**Kick-off: satellite-guided robot lawn mower**

We are developing a battery robot mower for a consumer garden brand, to be made under contract. Its customers have lawns of up to 1,500 m² and don't want to bury a boundary wire. Volume is 60,000 a year.

What it has to do:
- Mow 1,500 m² within two days, working in daylight, and run 4 hours on a charge.
- Cut at any height from 35 to 50 mm, set from the phone.
- Climb short banks of 40 %.
- Leave no more than 100 mm uncut along a wall, on one side at least.
- Stay within 670 x 520 x 300 mm and 18.5 kg, and be carried by one grip.
- Be sealed to IP66, since owners will hose it down.
- Meet EN 50636-2-107. The blades must stand within 2 s of a stop or a lift.
- Survive a 200 N press on the stop key and a 350 N shove on the nose.
- Stay below 60 dB(A) sound power, so that it can work while people sit outside.

The charging station is settled. Its tongue is 12 mm high and centred 132.5 mm above the ground. Sprung contacts on its two sides press outward on faces 58 mm apart, and it charges at 2 A. The brand will sell a camera a year later, so leave a place for one that looks forward.

The brand's shelf price allows a factory cost of 420 euros, packed. Spend it where the owner notices, and save on parts that nobody sees.

The contract manufacturer has machining, casting, sheet metal, forging, plastics, rubber, painting, welding and electronics assembly in house or close by, and buys motors, bearings, cells and fasteners from catalogues.

## Design

## What the lawn asks of the drive and the pack

A 210 mm cut at 0.4 m/s with a fifth lost to overlap gives 0.21 × 0.4 × 0.8 = 0.067 m²/s, or 240 m²/h. The largest lawn then takes 6.2 h: two runs with a charge between.

On a 40 % bank at the 18.5 kg limit, the slope pulls back 67 N and rolling (taken as 10 %) another 17 N. With 208 mm wheels, two driven, that is 84 × 0.104 / 2 = 4.4 N m each. I ask for 5 N m peak.

## Main choices

| Question | Chosen | Against it | Why the other loses |
|---|---|---|---|
| Drive | Gearless hub motors | Small motors with 60:1 gears | About 0.1 N m at 2,200 rpm is cheap, but the gears whine, and quiet is something the owner notices |
| Front support | Two casters, 214 mm apart | One in the middle | Halfway along the wheelbase, the tipping line would lie 101 mm from the centreline instead of 155 |
| Cutter | Three small swinging blades | Rigid bar | A bar passes every stone's blow to the motor; a blade folds back |
| Height | Lift the cutter alone | Lift the chassis | About 20 N instead of some 100 N |
| Antenna | Raised tower | On the main board | There it would lie low, beside the steel lift plate and motors |

## Packing it under 300 mm

Hub motors need no through axle. The stub axles end 93 mm from the centreline, so the battery stands between them in a well whose underside is 66 mm above the ground.

The pack has 18 cells of 3.5 Ah, six in series and three in parallel: 18 × 3.6 × 3.5 = 227 Wh. The holders have 24 pockets. The empty column carries the taps, with the protection board above it.

The cutter sits 195 mm ahead of the axle and 45 mm right of centre. Its circle ends 150 mm from the centreline and the wheel cap 234 mm, so 84 mm stays uncut along a wall that the cap just clears. Centred, it would leave 129 mm.

## Wheels without gears

Each motor turns outside a fixed axle, on two 6002 bearings. The tyre's middle lies between them, so neither is overhung. The drum is both motor bell and rim. The axle is a 15 mm tube with an 8 mm bore for the leads.

With the whole 163 N on one wheel, the bending at the clamp is 163 × 76 mm = 12.4 N m. The flatted tube has a section modulus of about 265 mm³, so it sees 47 MPa. An aluminium V-saddle and a steel plate grip the axle, with no plastic in the grip to creep.

The motors hold 3 N m continuously, which at 16.6 kg covers about 27 %. Steeper banks have to be short.

## Blades that rise and fall

The disc turns at 2,800 rpm, so the tips run at 293 rad/s × 0.105 m = 31 m/s. The motor gives 0.2 N m lasting, or 59 W. It hangs in a cup with 30 mm of travel, for cuts from 30 to 60 mm.

A stepper with a Tr8 x 2 screw lifts the cup. Two bushes on a rod beyond the screw guide it. Each takes about (98 × 20 − 30 × 31) / 27.5 = 37 N, so friction at 0.15 adds 11 N to the 20 N allowed for weight, bellows and clinging grass. The drive is rated at 60 N. The screw's 5° lead angle holds the height even without current.

A shield travels with the cup and reaches 6 mm below the blades. Combs close its flanks; front and rear stay open for grass.

To stop the blade, diodes put its motor on a resistor. They can't brake the last turns, and a dead controller couldn't either, so a relay on the main board does it. The turning motor's own voltage holds it open; by a seventh of the speed its current has dropped, and it closes and shorts the phases.

## Touch, lift and stop through closed walls

Six identical Hall boards inside the chassis read magnets, five of them through its walls, so none of these sensors needs a seal.

- **Bumper:** it rolls on four bearings, moves 8 mm and meets a rubber block after 3.5 mm. A 350 N shove on the lip acts 37 mm below the sliding plate: 13 N m. Two ribs 30 mm deep, about 810 mm³ together, see 16 MPa.
- **Casters:** each stem drops 8 mm when the nose is lifted.
- **Stop key:** its guides are 30 mm long, so that a press on a corner doesn't wedge it.

## Keeping the hose out

Tub and lid close on a 3 mm silicone cord in a 2.3 mm groove, a squeeze of 23 %. The 14 lid screws stand outside it. Foam rings seal the cable windows to panel and tower, a bellows closes the cutter's opening, and a membrane vent evens the pressure.

## Materials and processes at 60,000 a year

| Pieces | Material | Process |
|---|---|---|
| Tub, lid, blade shield, bumper retainer | PP-GF30 | Injection moulded |
| Frame, handle grip, deck, covers, guards, bumper, stop button, charging port, caster wheels, wheel caps | ASA | Injection moulded |
| Tower wall, tower cap, light rings | PC | Injection moulded |
| Tower ring | PC-ABS | Moulded, metal-free silver paint |
| Motor cup, blade disc | PA6-GF30 | Injection moulded |
| Caster bushes | Acetal | Injection moulded |
| Cell holders, battery case and cover | PC-ABS V0 | Moulded; case welded |
| Rim drums, motor covers | A380 | Die cast, seats turned |
| Axles; guide rods | 303 | Turned, axles also milled |
| Axle clamps; saddles | 304; 6061-T6 | Stamped; sawn from extrusion |
| Caster stems, rain electrodes | 304 | Bent |
| Springs | 304 | Coiled |
| Disc hub; lift plate | 6061-T6; DX51D | Turned; stamped |
| Blades; blade screws | 420; 304 | Stamped, hardened, ground; cold headed |
| Contacts; cell strips | Phosphor bronze; DC01 | Stamped, nickel plated |
| Tyres, bellows; main gasket | EPDM; silicone | Compression moulded |
| Buffer; pads and flat gaskets; keypad foil | EPDM; foam; PC | Die cut |
| Boards | FR4 | Etched, reflowed |

The large mouldings have 3.5 mm walls and 1.5° of draft. The frame needs one slide, for the nose slot. Cost settles the drum: casting forms its ribs, and only seats, faces and threads are machined.

Motors, encoders, bearings, cells, seals, patch antenna and magnets are bought.

## Cables, assembly and service

Wheel leads run through the hollow axles and 18 mm grommet holes that pass their plugs. Forks hold the harness away from the cutter, whose cables have a free loop.

Hub motors, battery, cutter and lid are built first. The tub takes the cutter and lift, wheels, casters, battery and main board, then the lid with tower and deck. Bumper, frame and blades follow.

For service, the rear cover, ribbed guard, disc and shield come off. The lid screws then free the whole top. The battery has one plug and four screws.

## Check against the brief

| Target | Verdict |
|---|---|
| 1,500 m² in two days | Met by calculation if the 4 h run holds: 6.2 h of mowing against 2 × 4 = 8 h, which leaves 1.8 h for turns and trips to the station |
| 4 h run | To be tested; 227 Wh / 41 W = 5.5 h, which leaves 1.5 h for ageing and heavy grass. Cells of 2.55 Ah in the same size would give 165 / 41 = 4.0 h, with nothing left. The larger ones cost more, and take over 5 h to charge |
| 35 to 50 mm cut | Range met, 30 to 60 mm; setting it from the phone, over the main board's Wi-Fi or Bluetooth, to be tested |
| 40 % bank | Torque met at peak, 4.4 of 5 N m; how long the motors bear that heat, and grip on wet grass, to be tested |
| 100 mm strip | To be tested; 84 mm on the right by geometry, which leaves 16 mm for steering clear of the wall |
| Size | Met, about 606 x 468 x 264 mm of 670 x 520 x 300 |
| 18.5 kg, one grip | Mass met, 16.6 kg; a lift by the rear grip, through frame screws set in plastic, to be tested |
| IP66 | To be tested; many joints |
| EN 50636-2-107, 2 s | Missed for a lifted rear, which has no sensor of its own; the rest to be tested, the 2 s also with the controller dead; the open front and rear of the shield are the doubtful places, and each must get bars too if a test foot reaches the blades there, though they may press tall grass down in front and hold clippings back behind |
| 200 N on stop key | To be tested; posts stand under the deck there |
| 350 N on nose | Ribs 16 MPa, or 32 if a shove off centre loads one alone, against about 45 at which ASA yields; that case, buffer and end stops to be tested |
| 60 dB(A) | To be tested |
| Station | Contact faces fit, 58 mm apart; docking to be tested |
| Camera | Place met: a clipped cover, 130 x 22 mm, at the front of the bonnet. A way for the camera's cable is missed: a sealed socket under the cover and its lead to the main board have to be worked out once the camera's plug is known |
| 420 euros | Not costed; prices for all parts, assembly and packing must still be added up. One caster half used four times, one sensor board used six times, cast drums and screws straight into plastic serve it |

One weak spot could cost someone a finger and has to go. A lifted rear is noticed only by the motion sensor; it needs a lift sensor of its own that stops the blade, and its place, in the grip or at the wheels, has to be worked out.

The model that follows has no lift sensor for the rear, no bars at the shield's front and rear, and no way for the camera's cable. The lift sensor, the test of the 2 s with the controller dead and the test of the shield's front and rear hold up its release.

design.py (build123d, millimetres) builds the pieces and their assembly, and ends with product, the parts list, where each made piece names the folder of its shop programs. Its other words: bodies: what moves as one, the first standing still; joins: how the copies of a body hold; joints: a tree, each at 0 in the pose drawn; stops: copies that meet at the end of a range; couples: gears, screws, belts and cables; rolls: how it runs on the floor; springs: their two ends; cables: drawn only; order: each copy with the way it comes from, and how far; show: about six seconds of the product at work; along: threaded on before the wire is fixed; slings: cloth or cord fast to two bodies; bends: pressed aside as the other moves; yearly: how many are made in a year; spec: the ratings, loads, sizes and flows of such a product; drives: what moves each axis; unit: two parts of one bought reducer or screw. Part 1 of 3:

FILE: design.py
"""Satellite-guided robotic lawn mower: two hub motors, two casters and a three-blade disc with motorised height."""
import functools
import math

from build123d import *
from build123d import SkipClean

# x forward, y left, z up; the origin is on the floor under the rear axle.

WALL = 3.5                  # of the large mouldings
DRAFT = 1.5
SLOPE = math.tan(math.radians(DRAFT))
FIT = 0.3                   # play between mouldings
# thread-forming screws: boss, pilot, clearance hole
LARGE = (9, 3.3, 4.6)       # 4.2 mm
SMALL = (6.2, 2.3, 3.3)     # 2.9 mm
LARGE_HARD, SMALL_HARD = 3.6, 2.5   # pilots in glass-filled plastics and polycarbonate
PILOT_DEPTH = 15
POST = (14.6, 9.4)          # hollow posts, with a screw sunk in each: outside, inside
MAGNET, BUMPER_MAGNET_D = (10, 3), 15
GROMMET_HOLE, CABLE_GRIP = 8, 0.88      # a rubber bore, as a share of its cable
PLUG_HOLE = 18              # a JST VH-3 plug, 15 across its corners, passes it
FOAM = (3, 2, 8)            # closed-cell gaskets: thickness, as squeezed, width
LEAD_D, TOUCH_LEAD_D, PANEL_CABLE_D, TOWER_CABLE_D, SENSOR_CABLE_D = 2.2, 1, 3.4, 3.6, 3.2
RING_GROOVE = (2.7, 1.6)    # for 2 mm O-rings: width, depth
WASHER_SEAT = 0.8           # a 1 mm sealing washer, as squeezed
SPRING_WIRE, STOP_SPRING_D = 0.8, 12

# ---- axes
WHEEL_R = 104
WHEEL_Y = 183               # inner face of the rim drum
CASTER_R, CASTER_X, CASTER_Y = 39, 400, 107
TRAIL, CASTER_DROP = 15, 8
SWIVEL_X = CASTER_X + TRAIL
TOWER = (215, -84)
CUTTER = (195, -45)
CUT_HEIGHT, CUT_TRAVEL, CUT_R = 60, 30, 105
BUMPER_TRAVEL, STOP_TRAVEL = 8, 5

# ---- frame: stations from the nose to the handle. Outline at the seam, height of the knee, shoulder, band, edge of the deck opening
SEAM = 114
FRAME_ROWS = [
    ((476, 0), 149, (463, 0, 174), (383, 0, 215), (349, 0, 222)),
    ((474, 62), 149, (461, 60, 174), (379, 45, 214), (347, 42, 222)),
    ((466, 116), 149, (451, 112, 174), (369, 85, 212), (341, 80, 221)),
    ((444, 160), 150, (430, 151, 175), (354, 121, 210), (329, 111, 220)),
    ((408, 187), 152, (398, 181, 179), (335, 151, 210), (313, 134, 221)),
    ((357, 202), 160, (352, 197, 189), (305, 170, 215), (288, 148, 224)),
    ((298, 207), 172, (296, 201, 203), (266, 178, 222), (256, 153, 228)),
    ((230, 204), 185, (228, 197, 216), (217, 177, 230), (213, 153, 234)),
    ((163, 194), 195, (162, 187, 225), (161, 169, 236), (161, 148, 240)),
    ((105, 177), 203, (105, 171, 231), (105, 157, 241), (105, 138, 244)),
    ((50, 171), 212, (50, 164, 236), (52, 143, 246), (54, 121, 250)),
    ((-5, 162), 226, (-1, 153, 244), (4, 128, 253), (10, 105, 255)),
    ((-50, 138), 240, (-44, 128, 252), (-35, 108, 258), (-24, 89, 259)),
    ((-83, 96), 246, (-74, 88, 256), (-63, 74, 261), (-49, 61, 261)),
    ((-100, 48), 246, (-90, 45, 256), (-78, 38, 261), (-62, 31, 261)),
    ((-105, 0), 246, (-95, 0, 256), (-82, 0, 261), (-66, 0, 260))]
# on the right the shoulder sweeps down ahead of the wheel, and the bonnet rolls off toward the tower
RIGHT_ROWS = {5: ((357, 202), 160, (352, 197, 188), (304, 167, 211), (286, 145, 220)),
              6: ((298, 207), 165, (296, 202, 192), (272, 180, 205), (258, 152, 214)),
              7: ((230, 206), 120, (228, 200, 160), (222, 182, 195), (214, 156, 212)),
              8: ((163, 198), 105, (162, 194, 140), (161, 174, 200), (161, 150, 224)),
              9: ((105, 177), 160, (105, 175, 204), (105, 160, 231), (105, 139, 242)),
              10: ((50, 171), 205, (50, 165, 231), (52, 144, 245), (54, 121, 250))}
FRAME_ROUNDS = (2, 6, 4, 3)     # knee, shoulder, band, edge
FRAME_CROWN = 5e-4              # rise of the bonnet between shoulder and band, by the square of its width
FRAME_FOOT = 61
GATE_FLAT = (272.5, 280.3, 206.5, 208.6, 0.3)   # the frame's gate is cut off flush with it
HANDLE_SPLIT, HANDLE_FRONT, GRIP_DEPTH = 238, -38, 11
WHEEL_ARCH = [(HANDLE_FRONT + 4, HANDLE_SPLIT), (-12, 230), (13, 215), (55, 180), (81, 140), (90, 104), (93, FRAME_FOOT - 5)]
BUMPER_REAR, SHUT_OFF = 291, 3      # the bumper's ends lean by the angle at which a mould's halves meet
FLANK_GAP = [(111, -198), (140, -180), (200, -125), (279, -125), (288, -180), (291, -199), (303, -215), (303, -240), (111, -240)]
SLOT_Z = 132.5
SLOT = (-56.5, 56.5, SLOT_Z - 13.5, SLOT_Z + 13.5, 7)   # nose slot: y, y, z, z, corner
THROAT = (-31, 31, SLOT_Z - 7.5, SLOT_Z + 7.5, 3)
PORT_X = (468.5, 456, 446)      # mouth, throat, back
CONTACT_Y, CONTACT = (12, 21, 29), (7, 0.5)     # tail, screw, wing; width, thickness
ACCESSORY = (354, 376, -65, 65, 7)      # flush cover: x, x, y, y, corner
ACCESSORY_SEAT, CLIP = 205, (365, 7, 64, 1.5, 0.6)      # clips: x, width, y of the outer face, thickness, barb
CLIP_ROOT = 211.5
FRAME_POSTS = [(28, 148, 222), (28, -148, 220), (86, 148, 219), (86, -150, 215), (230, 168, 211), (374, 148, 174), (374, -148, 174)]
GRIP_SCREWS = [(-66, 78), (-79, 30), (-79, -30), (-66, -78)]
HANDLE_RIBS = [((-104, 38), (-58, 23)), ((-88, 99), (-45, 58)), ((-104, 8), (-60, 8))]

# ---- tower
TOWER_R, TOWER_TOP, TOWER_FOOT, TOWER_SILL, TOWER_SKIRT = 117, 234.5, 99, 194, -152
RING_FOOT, RING_BAND, RING_CREST, HEIGHT = 237, 247, 64, 264
CAP_R, CAP_EDGE = 54.5, 258
BADGE = (30, 66, 8)
TOWER_SCREW_R, TOWER_SCREWS, SKIRT_SCREWS = 88, (-15, 55, 125, 195), (240, 300)
CAP_SCREW_R = 42
GUARD_R, GUARD_X, GUARD_TOP, GUARD_GROOVES = 125, (142, 269), 109, (91, 84.5, 78, 71.5)
CAP_SEAT, ANTENNA_Z, ANTENNA_R, ANTENNA_SCREW_R, ANTENNA_SCREWS = 249, 235.5, 74, 64, (-30, 105, 210)
POD_R, POD_FLOOR, POD_ROOF, PATCH_ROOF, POD_RING, DRAINS = 76.5, 225, 240.5, 246, 159, (108, (215, 325))    # the antenna's sealed room
POD_WINDOW, TOUCH_HOLE, PATCH_FEED = 26, (0, -62), (3, 0)     # the window opens the room to the chassis, and both plugs of the tower's cable pass it

# ---- deck and controls
DECK_REAR = [(56, 117), (24, 105), (2, 82), (-10, 48), (-14, 0)]
DECK_ROOF = (254, 0.025, 2.15e-4, 4.4e-4)   # height over the axle, fall along x, its square, fall across
DECK_GAP, DECK_FOOT = 2.5, 193
WELL = (118, 316, -30, 123, 36)             # sunken control well: x, x, y, y, corner
WELL_FLOOR = 212
STOP = (168, 216, 42, 102, 9)
STOP_TOP, STOP_BEVEL = 242, (9, 7)          # the front edge falls away: length, height
STOP_GUIDES, STOP_SPRING, STOP_MAGNET = [(192, 54), (192, 90)], (183, 72), (204, 72)
STOP_SLEEVE = (204, 234)    # foot and top of its guides, long enough for a press on a corner not to wedge it
STOP_LEG = (13.2, 197.5)    # it carries the magnet down to the chassis lid: diameter, foot
KEYPAD = (222, 269, 41, 113, 5)
KEYPAD_TOP = 224
KEY_D, FOIL = 15, 0.2       # the foil flexes over a hole at each key
KEYS = [(257, 56), (257, 77), (257, 98), (236, 98)]
DISPLAY = (229, 245, 60, 82, 2)
PANEL_BOARD, PANEL_Z, PANEL_SCREWS = (226.5, 264.5, 46, 108, 3), 214.2, [(234, 52), (246.5, 88)]
RAIN = (274, 299, 42, 101, 5)
RAIN_TOP, RAIN_DISH, RAIN_BARS = 221, (277, 296, 71, 93, 3), [(286.5, 77), (286.5, 87)]
RAIN_FLOOR, RAIN_BAR = RAIN_TOP - 0.8, (2, 12, 15, 3)       # wire, span, legs, bend
PANEL_ROOM, PANEL_WINDOW = (220, 301, 39, 115, 7), (228, 264, 46, 108, 5)   # middle of the collar that seals the panel to the chassis lid, and the lid's opening in it
DECK_POSTS = [(28, 62, 231), (28, -62, 231), (92, 96, 226), (207, 48, 195), (207, 106, 195), (313, 77, 195), (296, 22, 195)]

# ---- bumper
BUMPER_FOOT, BUMPER_PROUD, BUMPER_LIP, BUMPER_LEDGE = 68, 4.2, 4.5, 12
BUMPER_NOTCH = (69, 4)      # half width, height
TONGUE = (335, 62)          # rear end, half width
BUMPER_BRACE, BUMPER_RIB_DEPTH = 439, 30     # a cross rib ahead of the slots leads a knock on the lip into the tongue's two ribs
BUMPER_POSTS = [(x, y) for x in (350, 418) for y in (45, -45)]
BUMPER_SPRING = (372, 402, 25, 105.8, 9)    # rear seat, front seat, y, z, diameter
BUMPER_MAGNETS, SMALL_BEARING = [(388, 42), (388, -42)], (10, 19, 5)    # 6800, as the bumper's rollers and in the casters
BUFFER, BUFFER_T, BUFFER_GAP = [(378, -12.5, 1.5), (394, -9, 1.5), (394, 9, 1.5), (378, 12.5, 1.5)], 8, 3.5     # tapered rubber block; the bumper meets it after the gap, once the sensors have tripped
RETAINER_SHIFT = 9          # the retainer is offered this far back, with its springs slack, and is then pushed home

# ---- wheel, along its axis from the drum's inner face outward
TYRE_Z, TYRE_BASE, TYRE_RIB, TYRE_BEAD, LUGS = (-3, 42), 92, 100, 85, 18
TYRE_STRETCH = 2
CAP_Z, COVER_PLATE = (39, 41.5), 4
RIM_R, RIM_WIDTH, DRUM_BORE, DRUM_PLATE = 80, 37, 61, (32, 36.5)
STAR = [(68, 118), (66, 106), (41, 102)]  # one point of the cap's star: radius, angle
STAR_TOP, HUB_R, HUB_TOP = 46, 25, 51
COVER_SCREW_R, COVER_SCREWS, CAP_POSTS, CAST_HOLE = 70.8, 6, 3, (4.4, 4.9)
AXLE_D, AXLE_BORE, AXLE_COLLAR, AXLE_END, AXLE_FLAT = 15, 8, 17, -90, (-86, -56, 6)
BEARING = (15, 32, 9)       # 6002
BEARING_Z, SEAT_R = (-3, 24), 15.99     # seats N7
STATOR_R, STACK, SLOTS, MAGNETS = 55, (7, 27), 27, 30
FENDER_R, FENDER_Y, FENDER_FRONT = 114, (160, 215), 95
FENDER_SCREWS = [(-62, 108), (-44, 116)]

# ---- chassis
TUB = (-96, 434, -130, 130, 32)
WELL_TIE = (14, 35, 3.2)    # the rib from each caster's well to the tub's corner: reach, angle, width
FLOOR, NOSE_FLOOR, NOSE_STEP, RIM = 98, 116, 326, 152
CORD, GROOVE = 3, (3.8, 2.3)
BATTERY_WELL, WELL_BOTTOM = (-88, 14, -71, 71, 8), 66
LID_SCREWS = ([(x, y) for x in (-18, 57, 150, 260, 345) for y in (139.5, -139.5)]
              + [(x, y) for x in (-105.5, 443.5) for y in (84, -84)])
LID_LOW, LID_HIGH, LID_HUMP = 169, 191, (-22, 322)
DOME_R, DOME_TOP = 104, POD_FLOOR - FOAM[1]
CLAMP_SCREWS, SADDLE_SCREWS = [(x, y) for x in (-22, 22) for y in (82, 118)], (-11.5, 11.5)
SADDLE = (31, 14, 29)       # width, height over the axle's middle, length
AXLE_TUNNEL, TUNNEL_TOP, WHEEL_CABLE_Y = (-16, 16, 71.5, 150, 4), WHEEL_R + SADDLE[1] + 0.5, 83
WHEEL_CABLES = ((-1.4, 3.2), (1.9, 2.4))    # phases and encoder: place off the axle's middle, diameter
CABLE_FORKS = ((160, 295), (31, 61), 143.5, 161)    # x, the gap along y, its floor, the tips
GUARD_SCREWS = [(165, -116), (235, -116)]
REAR_SCREW_X, REAR_SCREWS = -111, [(50, 122), (-50, 122)]
PORT_SCREW_X, PORT_SCREWS = 459.5, [(67, SLOT_Z), (-67, SLOT_Z)]
REAR_COVER, REAR_COVER_X = (-157, 157, 70, 184, 26), (-88, -120)
VENT = (290, 85)
MAIN_BOARD = (18, 126, -104, 104, 4)
MAIN_BOARD_Z = 124
MAIN_BOARD_SCREWS = [(x, y) for x in (25, 111) for y in (-70, 0, 70)]
HALL_BOARD, HALL_HOLES = (-3, 33, -7, 7, 1.5), (8, 20)      # about its sensor
BOARD = 1.6
SOCKETS = {"battery": (27, 26), "charger": (108, 54), "left wheel": (30, 88), "left encoder": (26, 50), "right wheel": (30, -88), "right encoder": (26, -50),
           "blade": (106, -48), "blade halls": (109, -22), "lift": (109, -88), "panel": (109, 88), "tower": (109, 33)}
SENSOR_SOCKETS = [(109, 14), (99, -10), (99, 24), (99, 2), (99, 13), (120, 14)]
PANEL_SOCKETS, TOWER_SOCKETS, HALL_PLUG = {"main": (246, 70), "rain": (246.5, 102)}, {"main": (0, 45), "touch": (0, -48)}, 29.5
POD_WINDOW_AT = (TOWER[0] + TOWER_SOCKETS["main"][0], TOWER[1] + TOWER_SOCKETS["main"][1])

# ---- battery: a holder for 4 x 6 upright 18650 cells, of which 6 in series x 3 are fitted
CELL, CELL_PITCH, CELL_ROWS, CELL_COLUMNS = (18.4, 65), 20.5, 6, 4
HOLDER, STUD, STRIP = (10, 1.5), 11.5, (8, 0.2)
PAD, PAD_FREE, CASE_WALL, HOOD_SEAT = 5, 7, 2.6, 125    # foam as squeezed and as cut
BATTERY = (-37, 0, WELL_BOTTOM + WALL + PAD + CASE_WALL + HOLDER[1])    # foot of the cells
BATTERY_PAD = (-20, 20, -56, 56, 6)
PACK_LEADS = ((4, 2.6), (0, 2.6), (-4, 1.4))    # plus, minus and thermistor: place, diameter
BATTERY_SCREWS = [(x, y) for x in (-66, -42) for y in (82, -82)]

# ---- cutter
CUP_R, CUP_FOOT, CUP_FLANGE, LIFT_PLATE_Z = 40, 92, 165, 180
ROD_D, ROD_R, ROD_ANGLES, LIFT_ANGLE = 8, 68, (30, 150), 330
GUIDE_R, GUIDE_LENGTH, GUIDE_BUSH = 98, 36, (10, 7.5, 15, 1)    # the guiding rod stands beyond the lead screw; its bushes: outside, length, flange, its thickness
SHIELD_R, SHIELD_TOP, SHIELD_FOOT, SHIELD_WALL, COMB = 112, 80, CUT_HEIGHT - 6, 3, (45, 12, 8.5, 8)    # comb on each flank: first gap's angle, gaps, their pitch and width
DISC_R, DISC_FOOT, DISC_SEAT, PIVOT_R, HUB_SCREW_R = 90, 61.2, 76, 80, 15
BLADE = (34, 18, 0.6)
MOTOR_D, MOTOR_LENGTH, MOTOR_SCREW_R, MOTOR_RING = 62, 58, 22, 53
STEM_D, STEM_BEND, STEM_LEG, STEM_KNEE, STEM_TOP = 10, 10, 33, 87, 141
CASTER_SIDE, CASTER_HUB, CASTER_POCKET, BEAD = 23.5, 18, 28.5, 0.4
STEM_END, SMALL_RACE, SPACER = CASTER_HUB + 0.2, 12.9, (10.2, 12.8)     # the spacers touch only the bearings' inner rings
TREAD = (12, 1.4, 0.6, 12)  # grooves across the tread's middle: number, width, depth, and how far from the equator they run out
BUSH_D, BUSH_Z, BUSH_HOLES, CASTER_MAGNET = 15, (103, STEM_TOP - CASTER_DROP), [(-27, 7), (-27, -7)], (12, 6)
THRUST_WASHER, STEM_PIN, LARGE_WASHER = (10.5, 20, 2), (3, 18), (4.3, 12, 1)    # ISO 7089 M10, ISO 8752, ISO 7093 M4
STEM_PIN_Z, CASTER_MAGNET_Z = BUSH_Z[0] - THRUST_WASHER[2] - STEM_PIN[0] / 2, STEM_TOP + LARGE_WASHER[2]

CUT = Mode.SUBTRACT
KEEP = Mode.INTERSECT
BASE = (Align.CENTER, Align.CENTER, Align.MIN)


# ---------------------------------------------------------------- sketches and features
def polar(r, angle, about=(0, 0)):
    return about[0] + r * math.cos(math.radians(angle)), about[1] + r * math.sin(math.radians(angle))


def ring_of(r, count, first=0, about=(0, 0)):
    return [polar(r, first + k * 360 / count, about) for k in range(count)]


def both(places):
    return [(x, s * y) for x, y in places for s in (1, -1)]


def outline(points, plane=Plane.XY):
    """A closed sketch; a third number rounds that corner."""
    with BuildSketch() as sketch:
        Polygon(*[p[:2] for p in points], align=None)
        for p in points:
            if len(p) > 2 and p[2]:
                fillet(sketch.vertices().sort_by_distance(p[:2])[0], p[2])
    face = sketch.face()
    return plane * (face if face.normal_at().Z > 0 else -face)


def profile(points):
    """Half a section (radius, height), to revolve about z."""
    return outline(points, Plane.XZ)


def panel(box, z=0, grow=0, plane=Plane.XY):
    """A rectangle x0, x1, y0, y1 with round corners, grown on all sides."""
    x0, x1, y0, y1, r = box
    with BuildSketch() as sketch:
        with Locations(((x0 + x1) / 2, (y0 + y1) / 2)):
            RectangleRounded(x1 - x0 + 2 * grow, y1 - y0 + 2 * grow, max(r + grow, 0.5))
    return plane.offset(z) * sketch.face()


def pad(box, z0, z1, grow=0, draft=DRAFT, mode=Mode.ADD, plane=Plane.XY):
    """A drafted pad or pocket, widest at z0."""
    wide, narrow = panel(box, z0, grow, plane), panel(box, z1, grow - abs(z1 - z0) * math.tan(math.radians(draft)), plane)
    if draft:
        loft([wide, narrow], ruled=True, mode=mode)
    else:
        extrude(wide, z1 - z0, dir=plane.z_dir, mode=mode)


def cones(places, z0, z1, d0, d1=None, plane=Plane.XY):
    """Pins from z0 to z1 at each place."""
    way = 1 if z1 > z0 else -1
    seats = [Plane(plane.from_local_coords((p[0], p[1], z0)), x_dir=plane.x_dir, z_dir=plane.z_dir * way) for p in places]
    if d1 is None or d1 == d0:
        return [Solid.make_cylinder(d0 / 2, abs(z1 - z0), seat) for seat in seats]
    return [Solid.make_cone(d0 / 2, d1 / 2, abs(z1 - z0), seat) for seat in seats]


def bosses(places, tip, root, d, mode=Mode.ADD, plane=Plane.XY):
    """Round bosses, d across at the tip, with a degree of draft."""
    add(cones(places, tip, root, d, d + abs(root - tip) * 0.035, plane), mode=mode)


def pilots(places, mouth, end, d, plane=Plane.XY):
    """Cored blind holes, d across at the mouth, with half a degree of draft."""
    add(cones(places, mouth, end, d, d - abs(end - mouth) * 0.018, plane), mode=CUT)


def holes(places, z0, z1, d, plane=Plane.XY):
    add(cones(places, z0, z1, d, plane=plane), mode=CUT)


def collar(box, root, tip, width):
    """A drafted wall along a rounded rectangle, this wide at its root."""
    with BuildPart(mode=Mode.PRIVATE) as wall:
        pad(box, root, tip, grow=width / 2, draft=1)
        pad(box, tip, root, grow=abs(tip - root) * 0.018 - width / 2, draft=1, mode=CUT)
    add(wall.part)


def ring_groove(bore, face):
    """The groove of an O-ring about z, sunk in a face that looks up."""
    (width, depth), r = RING_GROOVE, bore / 2 - 0.3
    revolve(profile([(r, face + 0.1), (r + 0.05, face - depth), (r + width - 0.05, face - depth), (r + width, face + 0.1)]), mode=CUT)


def posts(places, seat, root, plane=Plane.XY):
    """Hollow posts that rise from a wall at root; a screw goes in from behind and bears one wall under the seat."""
    way = 1 if seat > root else -1
    bosses(places, seat, root, POST[0], plane=plane)
    bosses(places, seat - way * WALL, root - way * 2.5, POST[1], CUT, plane)
    holes(places, seat - way * 4, seat + way, LARGE[2], plane)


def ribs(lines, root, tip, width=2, mode=Mode.ADD):
    """Straight drafted ribs, each from a point to a point."""
    thin = width / 2 - abs(tip - root) * 0.009
    for a, b in lines:
        a, b = Vector(*a), Vector(*b)
        along = (b - a).normalized()
        across, back = Vector(-along.Y, along.X), along * abs(tip - root) * 0.018
        ends = [Wire.make_polygon([p + across * (s * h) + Vector(0, 0, z) for p, s in ((a + e, -1), (b - e, -1), (b - e, 1), (a + e, 1))])
                for z, h, e in ((root, width / 2, along * 0), (tip, thin, back))]
        add(Solid.make_loft(ends, ruled=True), mode=mode)


def hoop(sections, rounds=None, crowns=None, lid=False, twisted=()):
    """A smooth closed body through stations round a loop; each station is a row of corners. rounds: how far each corner
    is blended; crowns: the rise of a side at each station. With lid, the first and last corners' loops are capped flat.
    Twisted sides are built from five strips."""
    rounds, crowns, count = rounds or {}, crowns or {}, len(sections[0])

    def loop(points):
        return Wire([Edge.make_spline(list(points), periodic=True, parameters=list(range(len(points) + 1)))])

    def near(i, j):
        return [s[i] + (s[j] - s[i]).normalized() * rounds[i] if i in rounds else s[i] for s in sections]

    faces = []
    for i in range(count - lid):
        j = (i + 1) % count
        start, end = near(i, j), near(j, i)
        if i in rounds:
            before = near(i, i - 1)
            faces += Shell.make_loft([loop(before), loop([(a + b) / 4 + s[i] / 2 for a, b, s in zip(before, start, sections)]), loop(start)]).faces()
        middle = [[(a + b) / 2 + rise for a, b, rise in zip(start, end, crowns[i])]] if i in crowns else []
        if i in twisted:
            middle = [[a + (b - a) * (k / 5) for a, b in zip(start, end)] for k in range(1, 5)]
        faces += Shell.make_loft([loop(points) for points in (start, *middle, end)], ruled=i in twisted).faces()
    if lid:
        faces += [Face(loop([s[i] for s in sections])) for i in (0, -1)]
    solid = Solid(Shell(faces))
    return solid if solid.volume > 0 else Solid(solid.wrapped.Reversed())


def along(points, k):
    return (points[(k + 1) % len(points)] - points[k - 1]).normalized()


def outward(points, k):
    way = along(points, k)
    return Vector(way.Y, -way.X).normalized()


def sunk(sections, depth):
    """The same rows of corners, moved into the material by depth."""
    out = []
    for k, s in enumerate(sections):
        row = []
        for i, p in enumerate(s):
            way = along([t[i] for t in sections], k)
            sides = [way.cross(s[j + 1] - s[j]).normalized() for j in (i - 1, i) if 0 <= j < len(s) - 1]
            row.append(p - (sides[0] + sides[-1]) * (depth / (1 + sides[0].dot(sides[-1]))))
        out.append(row)
    return out


def level(p, z):
    return Vector(p.X, p.Y, z)


ROD_PLACES = [polar(GUIDE_R, LIFT_ANGLE), *(polar(ROD_R, a) for a in ROD_ANGLES)]
LIFT_PLACE, HOME_PLACE = polar(ROD_R, LIFT_ANGLE), (0, 63)
# Hall sensor boards, all inside the sealed chassis: the sensor's place, the height of the board's back, which carries it, and its heading
# They switch at 13 mT; each magnet faces its sensor with the pole that raises the output. At rest and at the end of travel they see: stop 8 and 19, casters 24 and 2, bumper 20 and 5, cutter 1 and 35.
STOP_SENSOR = (*STOP_MAGNET, LID_HIGH - 10, 180)
SENSORS = ([(*polar(13.6, s * 225, (SWIVEL_X, s * CASTER_Y)), CASTER_MAGNET_Z + 2.8, s * 225) for s in (1, -1)] + [(x + 5.5, y, 126.5, 180) for x, y in BUMPER_MAGNETS]
           + [(CUTTER[0] + HOME_PLACE[0], CUTTER[1] + HOME_PLACE[1], 128, 180)])
RAIN_PINS = [(x + s * RAIN_BAR[1] / 2, y) for x, y in RAIN_BARS for s in (-1, 1)]
BUSH_SCREWS = both([(SWIVEL_X + x, CASTER_Y + y) for x, y in BUSH_HOLES])


def hall_screws(sensor):
    return [polar(d, sensor[3], sensor[:2]) for d in HALL_HOLES]


# ---------------------------------------------------------------- frame, deck and bumper
@functools.cache
def frame_sections():
    """Foot, knee, shoulder, band, edge and lip at each station, anticlockwise from the tower."""
    rows = [(r, 1) for r in FRAME_ROWS] + [(RIGHT_ROWS.get(k, FRAME_ROWS[k]), -1) for k in range(len(FRAME_ROWS) - 2, 0, -1)]
    seam, shoulder, band, edge = ([Vector(r[i][0], s * r[i][1], r[i][2] if i else SEAM) for r, s in rows] for i in (0, 2, 3, 4))
    out = []
    for k, (r, _) in enumerate(rows):
        side = [level(seam[k] + outward(seam, k) * (SEAM - z) * SLOPE, z) for z in (FRAME_FOOT - 10, r[1])]
        lip = 26 if edge[k].X < 0 else 18 if edge[k].X < 30 else 12
        out.append([*side, shoulder[k], band[k], edge[k], level(edge[k] - outward(edge, k) * lip * 0.08, edge[k].Z - lip)])
    return out[-7:] + out[:-7]


def frame_layer(depth):
    """The stations depth under the skin, and the rise of the bonnet at each."""
    layer = sunk(frame_sections(), depth)
    for s, skin in zip(layer, frame_sections()):
        s[0], s[-1] = level(s[0], skin[0].Z), level(s[-1], skin[-1].Z)
    return layer, [Vector(0, 0, FRAME_CROWN * (s[3] - s[2]).length ** 2) for s in frame_sections()]


@functools.cache
def frame_body(depth=0):
    """The frame as a solid loop, depth under its skin."""
    layer, rise = frame_layer(depth)
    lips = [s[-1] for s in layer]
    for k, s in enumerate(layer):
        s[0] = s[0] + (s[0] - s[1]).normalized() * 5
        s[-1] = s[-1] + (s[-1] - s[-2]).normalized() * 3
        s.append(level(s[-1] - outward(lips, k) * 10, s[0].Z))
    return hoop(layer, dict(enumerate(FRAME_ROUNDS, 1)), {2: rise})


def frame_shell():
    (outer, rise), (inner, _) = frame_layer(0), frame_layer(WALL)
    return hoop([a + b[::-1] for a, b in zip(outer, inner)], dict(enumerate(FRAME_ROUNDS, 1)), {2: rise, 8: rise}, twisted=(0, 10))


def flank_gap(grow=0):
    """The opening of the right flank, in which the tower stands."""
    corners = [Vector(*p) for p in FLANK_GAP]

    def grown(by, z):
        out = []
        for k, p in enumerate(corners):
            a, b = ((corners[j % len(corners)] - corners[j - 1]).normalized().cross(Vector(0, 0, -1)) for j in (k, k + 1))
            out.append(level(p + (a + b) * (by / (1 + a.dot(b))), z))
        return Wire.make_polygon(out)
    return Solid.make_loft([grown(grow, 30), grown(grow + 3, 280)], ruled=True)


def tower_cone(gap, z0=40, z1=280):
    return cones([TOWER], z0, z1, *(2 * (TOWER_R + gap + (TOWER_TOP - z) * SLOPE) for z in (z0, z1)))[0]


def frame_trim():
    """What lies under the frame's lower edge: the handle's underside, the wheel arches and the bumper's place."""
    with BuildPart() as trim:
        with BuildSketch(Plane.XZ):
            with BuildLine():
                Spline(*WHEEL_ARCH)
                Polyline(WHEEL_ARCH[-1], (WHEEL_ARCH[-1][0], 20), (-150, 20), (-150, HANDLE_SPLIT), WHEEL_ARCH[0])
            make_face()
            Polygon((60, 20), (520, 20), (520, SEAM + 1), (BUMPER_REAR - 8, SEAM + 1), (BUMPER_REAR - 10, FRAME_FOOT), (60, FRAME_FOOT), align=None)
        extrude(amount=260, both=True)
    return trim.part


@functools.cache
def make_frame():
    with SkipClean(), BuildPart() as inside:
        add(flank_gap(WALL))                                                # returns at both ends of the flank's opening
        for x, y, z in FRAME_POSTS:
            bosses([(x, y)], z, z + 30, LARGE[0] - 0.4)
            pilots([(x, y)], z, z + 31, LARGE[1])
        bosses(GRIP_SCREWS, HANDLE_SPLIT + 4, HEIGHT, LARGE[0] - 0.4)
        ribs([*zip(GRIP_SCREWS, GRIP_SCREWS[1:]), *(line for rib in HANDLE_RIBS for line in zip(*(both([end]) for end in rib)))], HEIGHT, HANDLE_SPLIT + 5, 2.2)
        pad(ACCESSORY, 235, ACCESSORY_SEAT - WALL, grow=0.8 + WALL)
        add(frame_body(WALL / 2), mode=KEEP)
    with SkipClean(), BuildPart() as frame:
        add(frame_shell())
        add(inside.part)
        add(flank_gap(), mode=CUT)
        add(tower_cone(1.5), mode=CUT)
        add(frame_trim(), mode=CUT)
        pad(GATE_FLAT, FRAME_FOOT, FRAME_FOOT + 3, draft=0)
        pad(SLOT, 485, 455, grow=0.4, mode=CUT, plane=Plane.YZ)
        pad(ACCESSORY, 235, ACCESSORY_SEAT, grow=0.8, mode=CUT)             # socket for a camera
        x, width, y, t, barb = CLIP
        for s in (1, -1):
            pad((x - width / 2 - 1, x + width / 2 + 1, *sorted((s * (y - t - 2 * barb), s * (y + 0.1))), 0.5), ACCESSORY_SEAT - WALL - 0.1, ACCESSORY_SEAT + 0.1, draft=0, mode=CUT)
        for x, y, z in FRAME_POSTS:
            pilots([(x, y)], z, z + PILOT_DEPTH, LARGE[1])
        pilots(GRIP_SCREWS, HANDLE_SPLIT + 4, HANDLE_SPLIT + 4 + PILOT_DEPTH, LARGE[1])
    return frame.part


def make_accessory_cover():
    """Two clips hold it; their catches are ramps, so that it can be prised out for the camera."""
    x, width, y, t, barb = CLIP
    catch = ACCESSORY_SEAT - WALL
    hook = [(y - t + 0.1, catch - 4), (y - 0.4, catch - 4), (y + barb, catch - 1), (y + barb, catch - 0.35), (y, catch + 0.05), (y, CLIP_ROOT + 1), (y - t - 0.2, CLIP_ROOT + 1)]
    with SkipClean(), BuildPart() as room:
        pad(ACCESSORY, ACCESSORY_SEAT - 1, 235, grow=-FIT - 2, draft=1)
        add(frame_body(2.5), mode=KEEP)
    with BuildPart() as clips:
        for s in (1, -1):
            extrude(outline([(s * a, z) for a, z in hook], Plane.YZ.offset(x)), width, both=True)
        pad((x - width / 2, x + width / 2, -y - 5, y + 5, 1), CLIP_ROOT + 1, catch - 5, mode=KEEP)
    with SkipClean(), BuildPart() as cover:
        pad(ACCESSORY, ACCESSORY_SEAT, 235, grow=-FIT, draft=1)
        add(frame_body(), mode=KEEP)
        add(room.part, mode=CUT)
        pad((x - width / 2 - 1.2, x + width / 2 + 1.2, -y - 5, y + 5, 1), ACCESSORY_SEAT - 0.1, CLIP_ROOT, mode=CUT)
        add(clips.part)
    return cover.part


def grip_body(depth=0):
    """The rounded underside of the handle."""
    sections = []
    for s in frame_sections():
        outer, inner = s[1], s[-1]
        way = level(inner - outer, 0).normalized()
        top, bottom = HANDLE_SPLIT + 2 * depth, HANDLE_SPLIT - GRIP_DEPTH + depth
        sections.append([level(outer + way * depth, top), level(outer + way * (depth + 2), bottom),
                         level(inner - way * (depth + 2), bottom), level(inner - way * depth, top)])
    return hoop(sections, {1: 8 - depth, 2: 8 - depth})


def make_handle_grip():
    with SkipClean(), BuildPart() as grip:
        add(grip_body(), clean=False)
        pad((-120, HANDLE_FRONT, -160, 160, 1), HANDLE_SPLIT + 1, 215, mode=KEEP)
        add(grip_body(WALL), mode=CUT, clean=False)
        posts(GRIP_SCREWS, HANDLE_SPLIT + 4, HANDLE_SPLIT - GRIP_DEPTH + 1.5)
    return grip.part


def deck_height(p):
    top, fall, bend, crown = DECK_ROOF
    return top - fall * p.X - bend * p.X ** 2 - crown * p.Y ** 2


@functools.cache
def deck_body(depth=0):
    """The deck as a solid, depth under its skin: a skirt, a round edge and a crowned roof."""
    edge = [Vector(r[4][0], r[4][1]) for r in FRAME_ROWS]
    edge += [Vector(p.X, -p.Y) for p in edge[-2:0:-1]]
    half = [p - outward(edge, k) * DECK_GAP for k, p in enumerate(edge[:10])] + [Vector(*p) for p in DECK_REAR]
    rim = half + [Vector(p.X, -p.Y) for p in half[-2:0:-1]]
    heart, sections, rises = Vector(TOWER[0] - 15, TOWER[1] + 50), [], []
    for k, p in enumerate(rim):
        roll = 2 if p.X > 80 else 4 if p.X > 40 else 9     # the rear edge rolls over into the handle's opening
        p = p - outward(rim, k) * depth
        shoulder, inner = p - outward(rim, k) * roll, heart + (p - heart) * 0.1
        top = [level(q, deck_height(q) - depth) for q in (shoulder, (shoulder + inner) / 2, inner)]
        side = level(p, top[0].Z - roll)
        foot = DECK_FOOT - depth * 2
        sections.append([level(p + outward(rim, k) * (side.Z - foot) * 0.018, foot), side, top[0], top[2], level(inner, 230 - depth)])
        rises.append(((Vector(0, 0, 1) + outward(rim, k)) * roll * 0.2, top[1] - (top[0] + top[2]) / 2))
    return hoop(sections, crowns={1: [r[0] for r in rises], 2: [r[1] for r in rises]}, lid=True)


def deck_well(grow=0):
    """The sunken well left of the tower, with the islands of keypad and rain sensor standing in it."""
    with BuildPart() as well:
        pad(WELL, 260, WELL_FLOOR - grow, grow=grow + 4, draft=5)
        ramp = [(WELL[0] - 20, 246 - grow * 1.15), (STOP[0] - 5, WELL_FLOOR - grow * 1.15 - 0.5), (STOP[0] - 5, 190), (WELL[0] - 20, 190)]
        extrude(outline(ramp, Plane.XZ), 200, both=True, mode=CUT)
        for box, top in ((KEYPAD, KEYPAD_TOP), (RAIN, RAIN_TOP)):
            pad(box, WELL_FLOOR - 5, top - grow, grow=0.6 - grow * 0.8, draft=2, mode=CUT)
    return well.part


def deck_notch():
    """The deck ends at the tower's front."""
    return Solid.make_loft([Wire.make_polygon([(TOWER[0], y, z), (380, y, z), (380, -200, z), (TOWER[0], -200, z)]) for y, z in ((-44, 185), (-46, 260))], ruled=True)


@functools.cache
def make_deck():
    under = WELL_FLOOR - WALL
    with SkipClean(), BuildPart() as room:
        add(deck_body(WALL))
        add(deck_well(WALL), mode=CUT)
    with SkipClean(), BuildPart() as deck:
        add(deck_body())
        add(deck_well(), mode=CUT)
        add(room.part, mode=CUT)
        add(tower_cone(1.5), mode=CUT)
        add(deck_notch(), mode=CUT)
        for x, y, z in DECK_POSTS:
            roof = WELL_FLOOR if z < WELL_FLOOR else deck_height(Vector(x, y))
            bosses([(x, y)], z, roof - 2, LARGE[0])
            pilots([(x, y)], z, z + PILOT_DEPTH - 0.5, LARGE[1])
        # the stop button's guides, spring seat and the way for its leg
        for end in STOP_SLEEVE:
            bosses(STOP_GUIDES, end, WELL_FLOOR - 1, 13.6)
        add(cones(STOP_GUIDES, *STOP_SLEEVE, 8.9, 9.9), mode=CUT)
        bosses([STOP_SPRING], WELL_FLOOR + 4, WELL_FLOOR - 1, 9.8)
        pilots([STOP_SPRING], WELL_FLOOR + 4, WELL_FLOOR, 6.4)
        pilots([STOP_MAGNET], under - 1, WELL_FLOOR + 1, STOP_LEG[0] + 2.6)
        collar(PANEL_ROOM, under + 0.5, LID_HIGH + FOAM[1], 3)
        # keys, display and the panel board's bosses
        holes(KEYS, KEYPAD_TOP - 4, KEYPAD_TOP + 1, KEY_D)
        pad(DISPLAY, KEYPAD_TOP + 1, KEYPAD_TOP - 4, mode=CUT)
        bosses(PANEL_SCREWS, PANEL_Z, KEYPAD_TOP - 2, SMALL[0])
        pilots(PANEL_SCREWS, PANEL_Z, KEYPAD_TOP - 1.1, SMALL[1])
        pad(RAIN_DISH, RAIN_TOP + 0.5, RAIN_FLOOR, draft=20, mode=CUT)
        bosses(RAIN_PINS, RAIN_TOP - 8, RAIN_TOP - 2, 5)
        holes(RAIN_PINS, RAIN_TOP - 9, RAIN_TOP + 1, RAIN_BAR[0] + 0.15)
    return deck.part


def make_rain_electrode():
    """A staple of stainless wire, whose back stands clear of the dish."""
    d, span, legs, bend = RAIN_BAR
    with BuildPart() as bar:
        with BuildLine() as path:
            FilletPolyline((-span / 2, 0, bend - legs), (-span / 2, 0, bend), (span / 2, 0, bend), (span / 2, 0, bend - legs), radius=bend)
        with BuildSketch(Plane((-span / 2, 0, bend - legs))):
            Circle(d / 2)
        sweep(path=path.line)
    return bar.part


def make_panel_gasket():
    free, _, width = FOAM
    with BuildPart() as gasket:
        extrude(panel(PANEL_ROOM, 0, width / 2), free)
        extrude(panel(PANEL_ROOM, 0, -width / 2), free, mode=CUT)
    return gasket.part


def stop_bevel(depth=0):
    """What lies beyond the button's sloping front edge, depth under its skin."""
    (length, height), front = STOP_BEVEL, STOP[1]
    slope, top = height / length, STOP_TOP - depth * math.hypot(length, height) / length
    return outline([(front - length - 6, top + 6 * slope), (front + 2, top - height - 2 * slope), (front + 2, top + 6 * slope)], Plane.XZ)


def make_stop_button():
    foot, roof, (leg, toe) = WELL_FLOOR + STOP_TRAVEL, STOP_TOP - 2.5, STOP_LEG
    with BuildPart() as room:
        pad(STOP, foot, roof, grow=-2.5)
        extrude(stop_bevel(2.5), 120, both=True, mode=CUT)
    with BuildPart() as button:
        pad(STOP, foot, STOP_TOP)
        fillet(button.faces().sort_by(Axis.Z)[-1].edges(), 2.5)
        add(room.part, mode=CUT)
        (x0, x1, *_), rails = STOP, (62.5, 81.5)     # the ribs pass between the deck's sleeves
        ribs([[(STOP_GUIDES[0][0], y) for y in rails]] + [((x0 + 1.5, y), (x1 - 1.5, y)) for y in rails], roof + 0.5, roof - 6.2, 1.6)
        add(cones(STOP_GUIDES, STOP_SLEEVE[0], roof + 1, 8.4, 9.6))
        pilots(STOP_GUIDES, STOP_SLEEVE[0], roof, LARGE[1] + 0.05)
        bosses([STOP_SPRING], roof - 4, roof + 1, 9.8)
        pilots([STOP_SPRING], roof - 4, roof, 6.4)
        add(cones([STOP_MAGNET], toe, roof + 1, leg, leg + 1.3))
        pilots([STOP_MAGNET], toe, toe + MAGNET[1], MAGNET[0] + 0.25)
        pilots([STOP_MAGNET], toe + 1, roof - 1, MAGNET[0] - 0.8)
        extrude(stop_bevel(), 120, both=True, mode=CUT)
    return button.part


def make_keypad_foil():
    with BuildPart() as foil:
        extrude(panel(KEYPAD, KEYPAD_TOP, -0.6), FOIL)
    return foil.part


@functools.cache
def bumper_body(depth=0):
    """The bumper as a solid, depth under its skin. Its lip runs out toward the rear ends."""
    half = [Vector(*r[0]) for r in FRAME_ROWS[:8]]
    rim = [Vector(150, 0), Vector(170, -130)] + [Vector(p.X, -p.Y) for p in half[:0:-1]] + half + [Vector(170, 130)]
    sections = []
    for k, p in enumerate(rim):
        lip = BUMPER_LIP * min(max((p.X - 320) / 80, 0), 1)
        steps = [(BUMPER_PROUD + lip + 1.2, BUMPER_FOOT - 5 - depth), (BUMPER_PROUD + lip + 0.8, 79 - depth * 0.4), (BUMPER_PROUD + 0.7, 84 - depth * 0.4), (BUMPER_PROUD, SEAM - 5), (-0.5, SEAM - depth)]
        sections.append([level(p + outward(rim, k) * (out - depth), z) for out, z in steps])
    return hoop(sections, {1: 1.5, 2: 1.5, 3: 1.2}, lid=True)


@functools.cache
def make_bumper():
    under = SEAM - WALL
    rear, half = TONGUE
    opening = [(BUMPER_REAR - 10, 207 - BUMPER_LEDGE), (385, 188, 60), (450, 140, 40), (461, half, 30), (rear, half, 6)]
    with SkipClean(), BuildPart() as stiffeners:
        ribs([((rear + 6, y), (BUMPER_BRACE + 3, y)) for y in (half - 3, 3 - half)] + [both([(BUMPER_BRACE, half - 3)])], under + 1, under - BUMPER_RIB_DEPTH, 3)
        ribs([((BUMPER_BRACE, y), (490, y)) for y in (half - 3, 20, -20, 3 - half)], under + 1, BUMPER_FOOT + BUMPER_NOTCH[1] + 1, 2.6)    # these back the lip
        add(bumper_body(WALL / 2), mode=KEEP)
    with SkipClean(), BuildPart() as bumper:
        add(bumper_body())
        add(bumper_body(WALL), mode=CUT)
        pad((BUMPER_REAR, 520, -260, 260, 1), BUMPER_FOOT, SEAM + 5, mode=KEEP, draft=SHUT_OFF)
        extrude(outline(opening + [(p[0], -p[1], *p[2:]) for p in opening[::-1]], Plane.XY.offset(under - 0.5)), 5, mode=CUT)
        width, height = BUMPER_NOTCH
        extrude(outline([(-width - 3, BUMPER_FOOT - 1), (width + 3, BUMPER_FOOT - 1), (width - 8, BUMPER_FOOT + height, 8), (8 - width, BUMPER_FOOT + height, 8)],
                        Plane.YZ.offset(450)), 50, mode=CUT)
        add(stiffeners.part)
        with BuildSketch(Plane.XY.offset(under - 0.5)):     # the slots guide it, and end its travel
            with Locations(*[(x + BUMPER_TRAVEL / 2, y) for x, y in BUMPER_POSTS]):
                SlotCenterToCenter(BUMPER_TRAVEL - 0.3, SMALL_BEARING[1] + 0.4)
        extrude(amount=5, mode=CUT)
        holes(BUMPER_MAGNETS, under - 1, SEAM + 1, BUMPER_MAGNET_D + 0.2)
        _, seat, y, z, _ = BUMPER_SPRING
        for side in (y, -y):
            pad((seat - 0.1, seat + 3.2, side - 4.4, side + 4.4, 0.6), under + 1, z - 4, draft=0.6)
        ram = BUFFER[1][0] + BUFFER_GAP     # a braced tab meets the buffer
        pad((ram, ram + 3.2, -6.2, 6.2, 0.6), under + 1, z - 4, draft=0.6)
        ribs([((ram + 1, side), (ram + 9, side)) for side in (4, -4)], under + 1, z - 3.5, 2)
    return bumper.part


TROUGH_FLOOR, BUFFER_Z = BUMPER_SPRING[3] - BUMPER_SPRING[4] / 2 - FIT, SEAM - WALL - FIT - BUFFER_T


def retainer_troughs():
    """For the two springs, for the buffer, and for the tab that meets it. Each is long enough for the retainer to be offered from behind."""
    seat, front, y, _, _ = BUMPER_SPRING
    end, (back, half, _), nose = front + 5.5 + RETAINER_SHIFT, BUFFER[-1], BUFFER[1][0]
    return [*((seat - 0.1, end, side - 5.2, side + 5.2, 1) for side in (y, -y)), (back - 0.2, nose + 0.2, -half, half, 1), (nose - 3, end, -7, 7, 1)]


def make_bumper_retainer():
    top, y = SEAM - WALL - FIT, BUMPER_SPRING[2]
    with BuildPart() as tray:
        pad((342, 427, -54, 54, 8), top, top - WALL)
        for trough in retainer_troughs():
            pad(trough, top - 1, TROUGH_FLOOR - 2.7, grow=2.6)
        for trough in retainer_troughs():
            pad(trough, top, TROUGH_FLOOR, mode=CUT, draft=1)
        ribs([((BUFFER[0][0] - 1, side), (BUFFER[1][0] + 1, side)) for side in (8.5, -8.5)], TROUGH_FLOOR - 0.5, BUFFER_Z, 2)
        bosses(BUMPER_POSTS, top + FIT, top - 1, SMALL_BEARING[0] + 2.4)    # they bear on the rollers' inner rings
        holes(BUMPER_POSTS, top - 4, top + 1, LARGE[2])
        holes([(BUMPER_SPRING[1] + 8, side) for side in (y, 0, -y)], TROUGH_FLOOR - 4, TROUGH_FLOOR + 1, 4)    # drains
    return tray.part


def make_bumper_buffer():
    with BuildPart() as buffer:
        extrude(outline(BUFFER), BUFFER_T)
    return buffer.part


def port_body(depth=0):
    """The funnel and pocket of the charging port, grown by depth."""
    mouth, throat, back = PORT_X
    return Solid.make_loft([panel(box, x, grow, Plane.YZ).wire() for box, x, grow in
                            ((SLOT, mouth, depth * 1.5), (THROAT, throat - depth * 0.6, depth), (THROAT, back - depth, depth - 0.4))], ruled=True)


def make_charging_port():
    mouth, _, back = PORT_X
    tail, screw, _ = CONTACT_Y
    places = [(y, SLOT_Z) for y in (screw, -screw)]
    with BuildPart() as port:
        add(port_body(2.4))
        pad((-75.5, 75.5, SLOT_Z - 9, SLOT_Z + 9, 8), mouth, mouth - 2.5, plane=Plane.YZ)
        add(port_body(), mode=CUT)
        posts(PORT_SCREWS, PORT_SCREW_X, mouth - 1, Plane.YZ)
        bosses(places, back - 9.6, back - 1, SMALL[0], plane=Plane.YZ)
        pilots(places, back, back - 9.7, SMALL[1], Plane.YZ)
        for y in (tail, -tail):
            pad((y - 1.2, y + 1.2, SLOT_Z - 4, SLOT_Z + 4, 0.5), back + 1, back - 3, mode=CUT, plane=Plane.YZ)
    return port.part


def make_charging_contact():
    """A tail for its lead, a foot for its screw, and a fixed wing that the dock's sprung tongue wipes."""
    width, t = CONTACT
    tail, screw, wing = (y - CONTACT_Y[1] for y in CONTACT_Y)
    with BuildPart() as contact:
        extrude(outline([(tail - t / 2, -8), (tail + t / 2, -8), (tail + t / 2, 0, 1), (wing + t, 0, 1 + t), (wing + t, 9), (wing, 9),
                         (wing, t, 1), (tail - t / 2, t, 1 + t)], Plane.XZ), width / 2, both=True)
        holes([(screw, 0)], -1, 1, SMALL[2])
    return contact.part


def rear_cover_body(depth=0):
    mouth, back = REAR_COVER_X
    with BuildPart() as body:
        pad(REAR_COVER, mouth + depth, back + depth, grow=-depth, draft=3, plane=Plane.YZ)
        fillet(body.faces().sort_by(Axis.X)[0].edges(), 17 - depth)
    return body.part


def make_rear_cover():
    mouth, back = REAR_COVER_X
    with BuildPart() as cover:
        add(rear_cover_body())
        add(rear_cover_body(WALL), mode=CUT)
        posts(REAR_SCREWS, REAR_SCREW_X, back + 1, Plane.YZ)
    return cover.part


def fender_side(r, nose):
    """A wheel guard from the side: an arc about the axle, a tail, and the corners of its front."""
    hub = (0, WHEEL_R)
    with BuildSketch() as sketch:
        with BuildLine():
            ThreePointArc(polar(r, FENDER_FRONT, hub), polar(r, 140, hub), polar(r, 178, hub))
            Polyline(polar(r, 178, hub), (-r - 0.4, FLOOR - WALL), *nose, polar(r, FENDER_FRONT, hub))
        make_face()
    return Plane.XZ * sketch.face()


def wheel_guard(side):
    """A band over the wheel's rear quarter on a side plate, with a foot that is screwed under the chassis."""
    inner, outer = FENDER_Y
    foot, top, lean, r = FLOOR - WALL, WHEEL_R + FENDER_R + 2, 2.2, FENDER_R
    with BuildPart() as room:
        extrude(fender_side(r - WALL, [(-r + WALL - 0.6, 80), (90, 80), (90, 230), (-9, 230)]), 240, dir=(0, 1, 0))
        extrude(outline([(inner + WALL - 0.3, 79), (250, 79), (250, 231), (inner + WALL + lean + 0.3, 231)], Plane.YZ), 130, both=True, mode=KEEP)
    with BuildPart() as guard:
        extrude(fender_side(r, [(-13, foot), (-12, 116), (12, 116), (13, foot), (72, foot), (62, 150), (35, 189), (4, 212)]), 240, dir=(0, 1, 0))
        extrude(outline([(inner, foot), (outer - lean, foot), (outer, top), (inner + lean, top)], Plane.YZ), 130, both=True, mode=KEEP)
        add(room.part, mode=CUT)
        loft([outline([(x - 8, inner + 14), (2, inner + 14), (2, outer + 2), (x - 42, outer + 2), (x - 22, outer - 8, 20)], Plane.XY.offset(z)) for x, z in ((-1, 195), (0.5, 225))],
             ruled=True, mode=CUT)
        pad((-74, -32, 99, inner + 2, 2), foot, FLOOR)
        for x in (-71, -35):
            with BuildPart():
                ribs([((x, 130), (x, inner + 2.5))], FLOOR - 1, FLOOR + 29, 2.2)
                extrude(outline([(136, FLOOR - 1), (inner + 1.5, FLOOR - 1), (inner + 1.5, FLOOR + 28)], Plane.YZ.offset(x)), 2, both=True, mode=KEEP)
        ribs([((x, 101), (x, inner + 1.5)) for x in (-71, -53, -35)], foot + 0.5, foot - 10, 2.2)
        holes(FENDER_SCREWS, foot - 1, FLOOR + 1, LARGE[2])
        if side < 0:
            mirror(about=Plane.XZ, mode=Mode.REPLACE)
    return guard.part


def make_left_wheel_guard():
    return wheel_guard(1)


def make_right_wheel_guard():
    return wheel_guard(-1)


# ---------------------------------------------------------------- tower, about its own axis
def tower_r(z):
    return TOWER_R + (TOWER_TOP - z) * SLOPE


def tower_screws(angles=TOWER_SCREWS + SKIRT_SCREWS, about=(0, 0)):
    return [polar(TOWER_SCREW_R, a, about) for a in angles]


def tower_sill():
    """Inboard of its skirt the wall ends over the chassis."""
    skirt = TOWER_SKIRT - TOWER[1]
    return outline([(skirt - 2, TOWER_FOOT - 1), (160, TOWER_FOOT - 1), (160, TOWER_SILL), (skirt + 2, TOWER_SILL, 6)], Plane.YZ)


def tower_holes(z0, z1):
    holes(tower_screws(), z0, z1, LARGE[2])
    holes([polar(DRAINS[0], a) for a in DRAINS[1]], z0, z1, 5)

def make_tower_wall():
    """Its top is sunk, and is the floor of the antenna's room."""
    under, floor = TOWER_TOP - WALL, POD_FLOOR + WALL
    antenna = [polar(ANTENNA_SCREW_R, a) for a in ANTENNA_SCREWS]
    with BuildPart() as wall:
        revolve(profile([(tower_r(TOWER_FOOT) - WALL, TOWER_FOOT), (tower_r(TOWER_FOOT), TOWER_FOOT), (TOWER_R, TOWER_TOP), (POD_R + 0.2, TOWER_TOP), (POD_R, floor, 1), (0, floor),
                         (0, POD_FLOOR), (POD_R + 3.1, POD_FLOOR, 2), (POD_R + 3.3, under), (tower_r(under) - WALL, under, 1.5)]))
        extrude(tower_sill(), 130, both=True, mode=CUT)
        ring_groove(POD_RING, TOWER_TOP)
        bosses(antenna, ANTENNA_Z, floor - 1, SMALL[0])
        pilots(antenna, ANTENNA_Z, floor - 1.6, SMALL_HARD)
        holes([TOUCH_HOLE], POD_FLOOR - 1, floor + 1, GROMMET_HOLE)
        holes([TOWER_SOCKETS["main"]], POD_FLOOR - 1, floor + 1, POD_WINDOW)
        tower_holes(under - 1, TOWER_TOP + 1)
    return wall.part


TOWER_GASKET = (POD_WINDOW + 5, POD_WINDOW + 5 + 2 * FOAM[2])


def make_tower_gasket():
    return tube(*TOWER_GASKET, 0, FOAM[0])


def make_touch_foil():
    with BuildPart() as foil:
        r0, r1 = tower_r(125) - WALL, tower_r(175) - WALL
        revolve(profile([(r0 - 0.2, 125), (r0, 125), (r1, 175), (r1 - 0.2, 175)]), revolution_arc=64)
    return foil.part


def make_light_ring():
    """A milky lid over the antenna and its lamps, with the light ring as its rim."""
    t, patch = 2, 25.5
    with BuildPart() as ring:
        revolve(profile([(POD_R + 0.2, TOWER_TOP), (TOWER_R + 0.4, TOWER_TOP), (TOWER_R + 0.3, RING_FOOT), (POD_R + t + 0.4, RING_FOOT), (POD_R + t + 0.2, POD_ROOF + t, 1.5),
                         (patch + t + 0.2, POD_ROOF + t), (patch + t, PATCH_ROOF + t, 1.5), (0, PATCH_ROOF + t), (0, PATCH_ROOF), (patch, PATCH_ROOF), (patch + 0.2, POD_ROOF), (POD_R, POD_ROOF)]))
        tower_holes(TOWER_TOP - 1, RING_FOOT + 1)
    return ring.part


def make_tower_ring():
    r, bore, t = TOWER_R + 0.3, CAP_R + 2.7, 2.8
    with BuildPart() as ring:
        revolve(profile([(r, RING_FOOT), (r - 0.3, RING_BAND, 1), (RING_CREST + 1, HEIGHT + 0.4, 3), (bore + 0.3, CAP_EDGE), (bore, CAP_SEAT), (30.1, CAP_SEAT), (30, CAP_SEAT - WALL),
                         (bore + 2.4, CAP_SEAT - WALL), (bore + 2.8, CAP_EDGE - 1.5), (RING_CREST + 1.6, HEIGHT - t, 1), (r - t - 0.2, RING_BAND - t + 0.7, 1), (r - t, RING_FOOT)]))
        with BuildPart():
            bosses(tower_screws(), RING_FOOT, HEIGHT, LARGE[0] - 0.4)
            revolve(profile([(0, RING_FOOT), (r, RING_FOOT), (r, RING_BAND - 1.5), (RING_CREST, HEIGHT - 1), (0, HEIGHT - 1)]), mode=KEEP)
        pilots(tower_screws(), RING_FOOT, RING_FOOT + PILOT_DEPTH + 1, LARGE_HARD)
        holes(ring_of(CAP_SCREW_R, 3, 30), CAP_SEAT - 4, CAP_SEAT + 1, SMALL[2])
        holes(ring_of(CAP_R - 2, 6), CAP_SEAT - 4, CAP_SEAT + 1, 6)         # windows for the lamps
    return ring.part


def make_cap_light_ring():
    """Its bore clears the stub of the cap's gate."""
    with BuildPart() as ring:
        revolve(profile([(CAP_R - 6, CAP_SEAT), (CAP_R + 2.4, CAP_SEAT), (CAP_R + 2.6, CAP_EDGE), (CAP_R + 0.7, CAP_EDGE), (CAP_R + 0.6, CAP_SEAT + 2), (CAP_R - 5.9, CAP_SEAT + 2)]))
    return ring.part


def dome(r, foot, edge, top):
    """Half the section of a cap with a drafted skirt."""
    with BuildSketch(Plane.XZ) as sketch:
        with BuildLine():
            Polyline((0, top), (0, foot), (r, foot), (r - (edge - foot) * SLOPE, edge))
            TangentArc((0, top), (r - (edge - foot) * SLOPE, edge), tangent=(1, 0))
        make_face()
    return sketch.sketch


def make_tower_cap():
    length, width, corner = BADGE
    badge, foot = (-length / 2, length / 2, -width / 2, width / 2, corner), CAP_SEAT + 2.1
    with BuildPart() as cap:
        revolve(dome(CAP_R, foot, CAP_EDGE, HEIGHT - 1.5))
        pad(badge, CAP_EDGE + 1, HEIGHT, grow=2, draft=35)
        revolve(dome(CAP_R - 2.4, foot - 1, CAP_EDGE - 2.2, HEIGHT - 4), mode=CUT)
        pad(badge, CAP_EDGE - 2, HEIGHT - 2.6, grow=1, draft=35, mode=CUT)
        bosses(ring_of(CAP_SCREW_R, 3, 30), CAP_SEAT, CAP_EDGE + 0.5, SMALL[0])
        pilots(ring_of(CAP_SCREW_R, 3, 30), CAP_SEAT, CAP_EDGE - 0.5, SMALL_HARD)
    return cap.part


def make_ribbed_guard():
    under, bore = FLOOR - WALL, GUARD_R - 3.6
    x0, x1 = (x - TOWER[0] for x in GUARD_X)
    grooves = [p for z in GUARD_GROOVES[::-1] for p in ((GUARD_R, z - 0.9), (GUARD_R - 1.2, z - 0.5), (GUARD_R - 1.2, z + 0.5), (GUARD_R, z + 0.9))]
    screws = [(x - TOWER[0], y - TOWER[1]) for x, y in GUARD_SCREWS]
    with BuildPart() as guard:
        revolve(profile([(bore + 0.4, FRAME_FOOT), (GUARD_R, FRAME_FOOT, 1.5), *grooves, (GUARD_R, GUARD_TOP - 4), (GUARD_R - 1.5, GUARD_TOP), (bore + 0.2, GUARD_TOP),
                         (bore - 0.1, FLOOR), (0, FLOOR), (0, under), (bore - 0.3, under, 1.5)]))
        extrude(outline([(x0 + 0.8, FRAME_FOOT - 1), (x1 - 0.8, FRAME_FOOT - 1), (x1, under), (x1 - 0.4, GUARD_TOP + 1), (x0 + 0.4, GUARD_TOP + 1), (x0, under)],
                        Plane.XZ.offset(22)), 120, mode=KEEP)
        ribs([((x, -25), (x, -math.sqrt((bore + 1.2) ** 2 - x * x))) for x in (-60, -38, 8, 32)], under + 1, under - 12)
        holes(screws, under - 1, FLOOR + 1, LARGE[2])
    return guard.part


# ---------------------------------------------------------------- drive wheel, about its axis
def make_tyre():
    """Two staggered rows of lugs with scooped gaps, and a rib between the rows. It is stretched onto the drum, and so takes the torque."""
    z0, z1 = TYRE_Z
    middle, pitch = (z0 + z1) / 2, 360 / LUGS
    with BuildPart() as tyre:
        revolve(profile([(RIM_R + 0.3 - TYRE_STRETCH, 3), (TYRE_BEAD - 0.8, 3), (TYRE_BEAD - 0.8, z0), (TYRE_BASE - 3, z0), (WHEEL_R, z0 + 4), (WHEEL_R, z1 - 6), (TYRE_BASE - 3, z1),
                         (TYRE_BEAD, z1), (TYRE_BEAD - 0.2, CAP_Z[0]), (RIM_R - 0.3 - TYRE_STRETCH, CAP_Z[0])]))
        gap = [(WHEEL_R + 3, 9), (TYRE_BASE, 6.5, 7)]
        gap = [(*polar(r, a), *round_) for r, a, *round_ in gap + [(r, -a, *round_) for r, a, *round_ in gap[::-1]]]
        for first, start, end in ((pitch / 2, middle + 1.5, z1 + 1), (0, middle - 1.5, z0 - 1)):
            with BuildSketch(Plane.XY.offset(start)):
                with PolarLocations(0, LUGS, first):
                    add(outline(gap))
            extrude(amount=end - start, mode=CUT)
            with BuildSketch(Plane.XY.offset(middle)):
                with PolarLocations(0, LUGS, first):
                    add(outline(gap))
                Circle(TYRE_RIB, mode=CUT)
            extrude(amount=start - middle, mode=CUT)
    return tyre.part


def star(grow, z):
    """The cap's five-pointed star, grown on all sides."""
    corners = [Vector(*polar(r, a - k * 72)) for k in range(5) for r, a in STAR]
    grown = []
    for k, p in enumerate(corners):
        a, b = ((corners[j % len(corners)] - corners[j - 1]).normalized().cross(Vector(0, 0, -1)) for j in (k, k + 1))
        q = p + (a + b) * (grow / (1 + a.dot(b)))
        grown.append((q.X, q.Y, 2))
    return outline(grown, Plane.XY.offset(z))
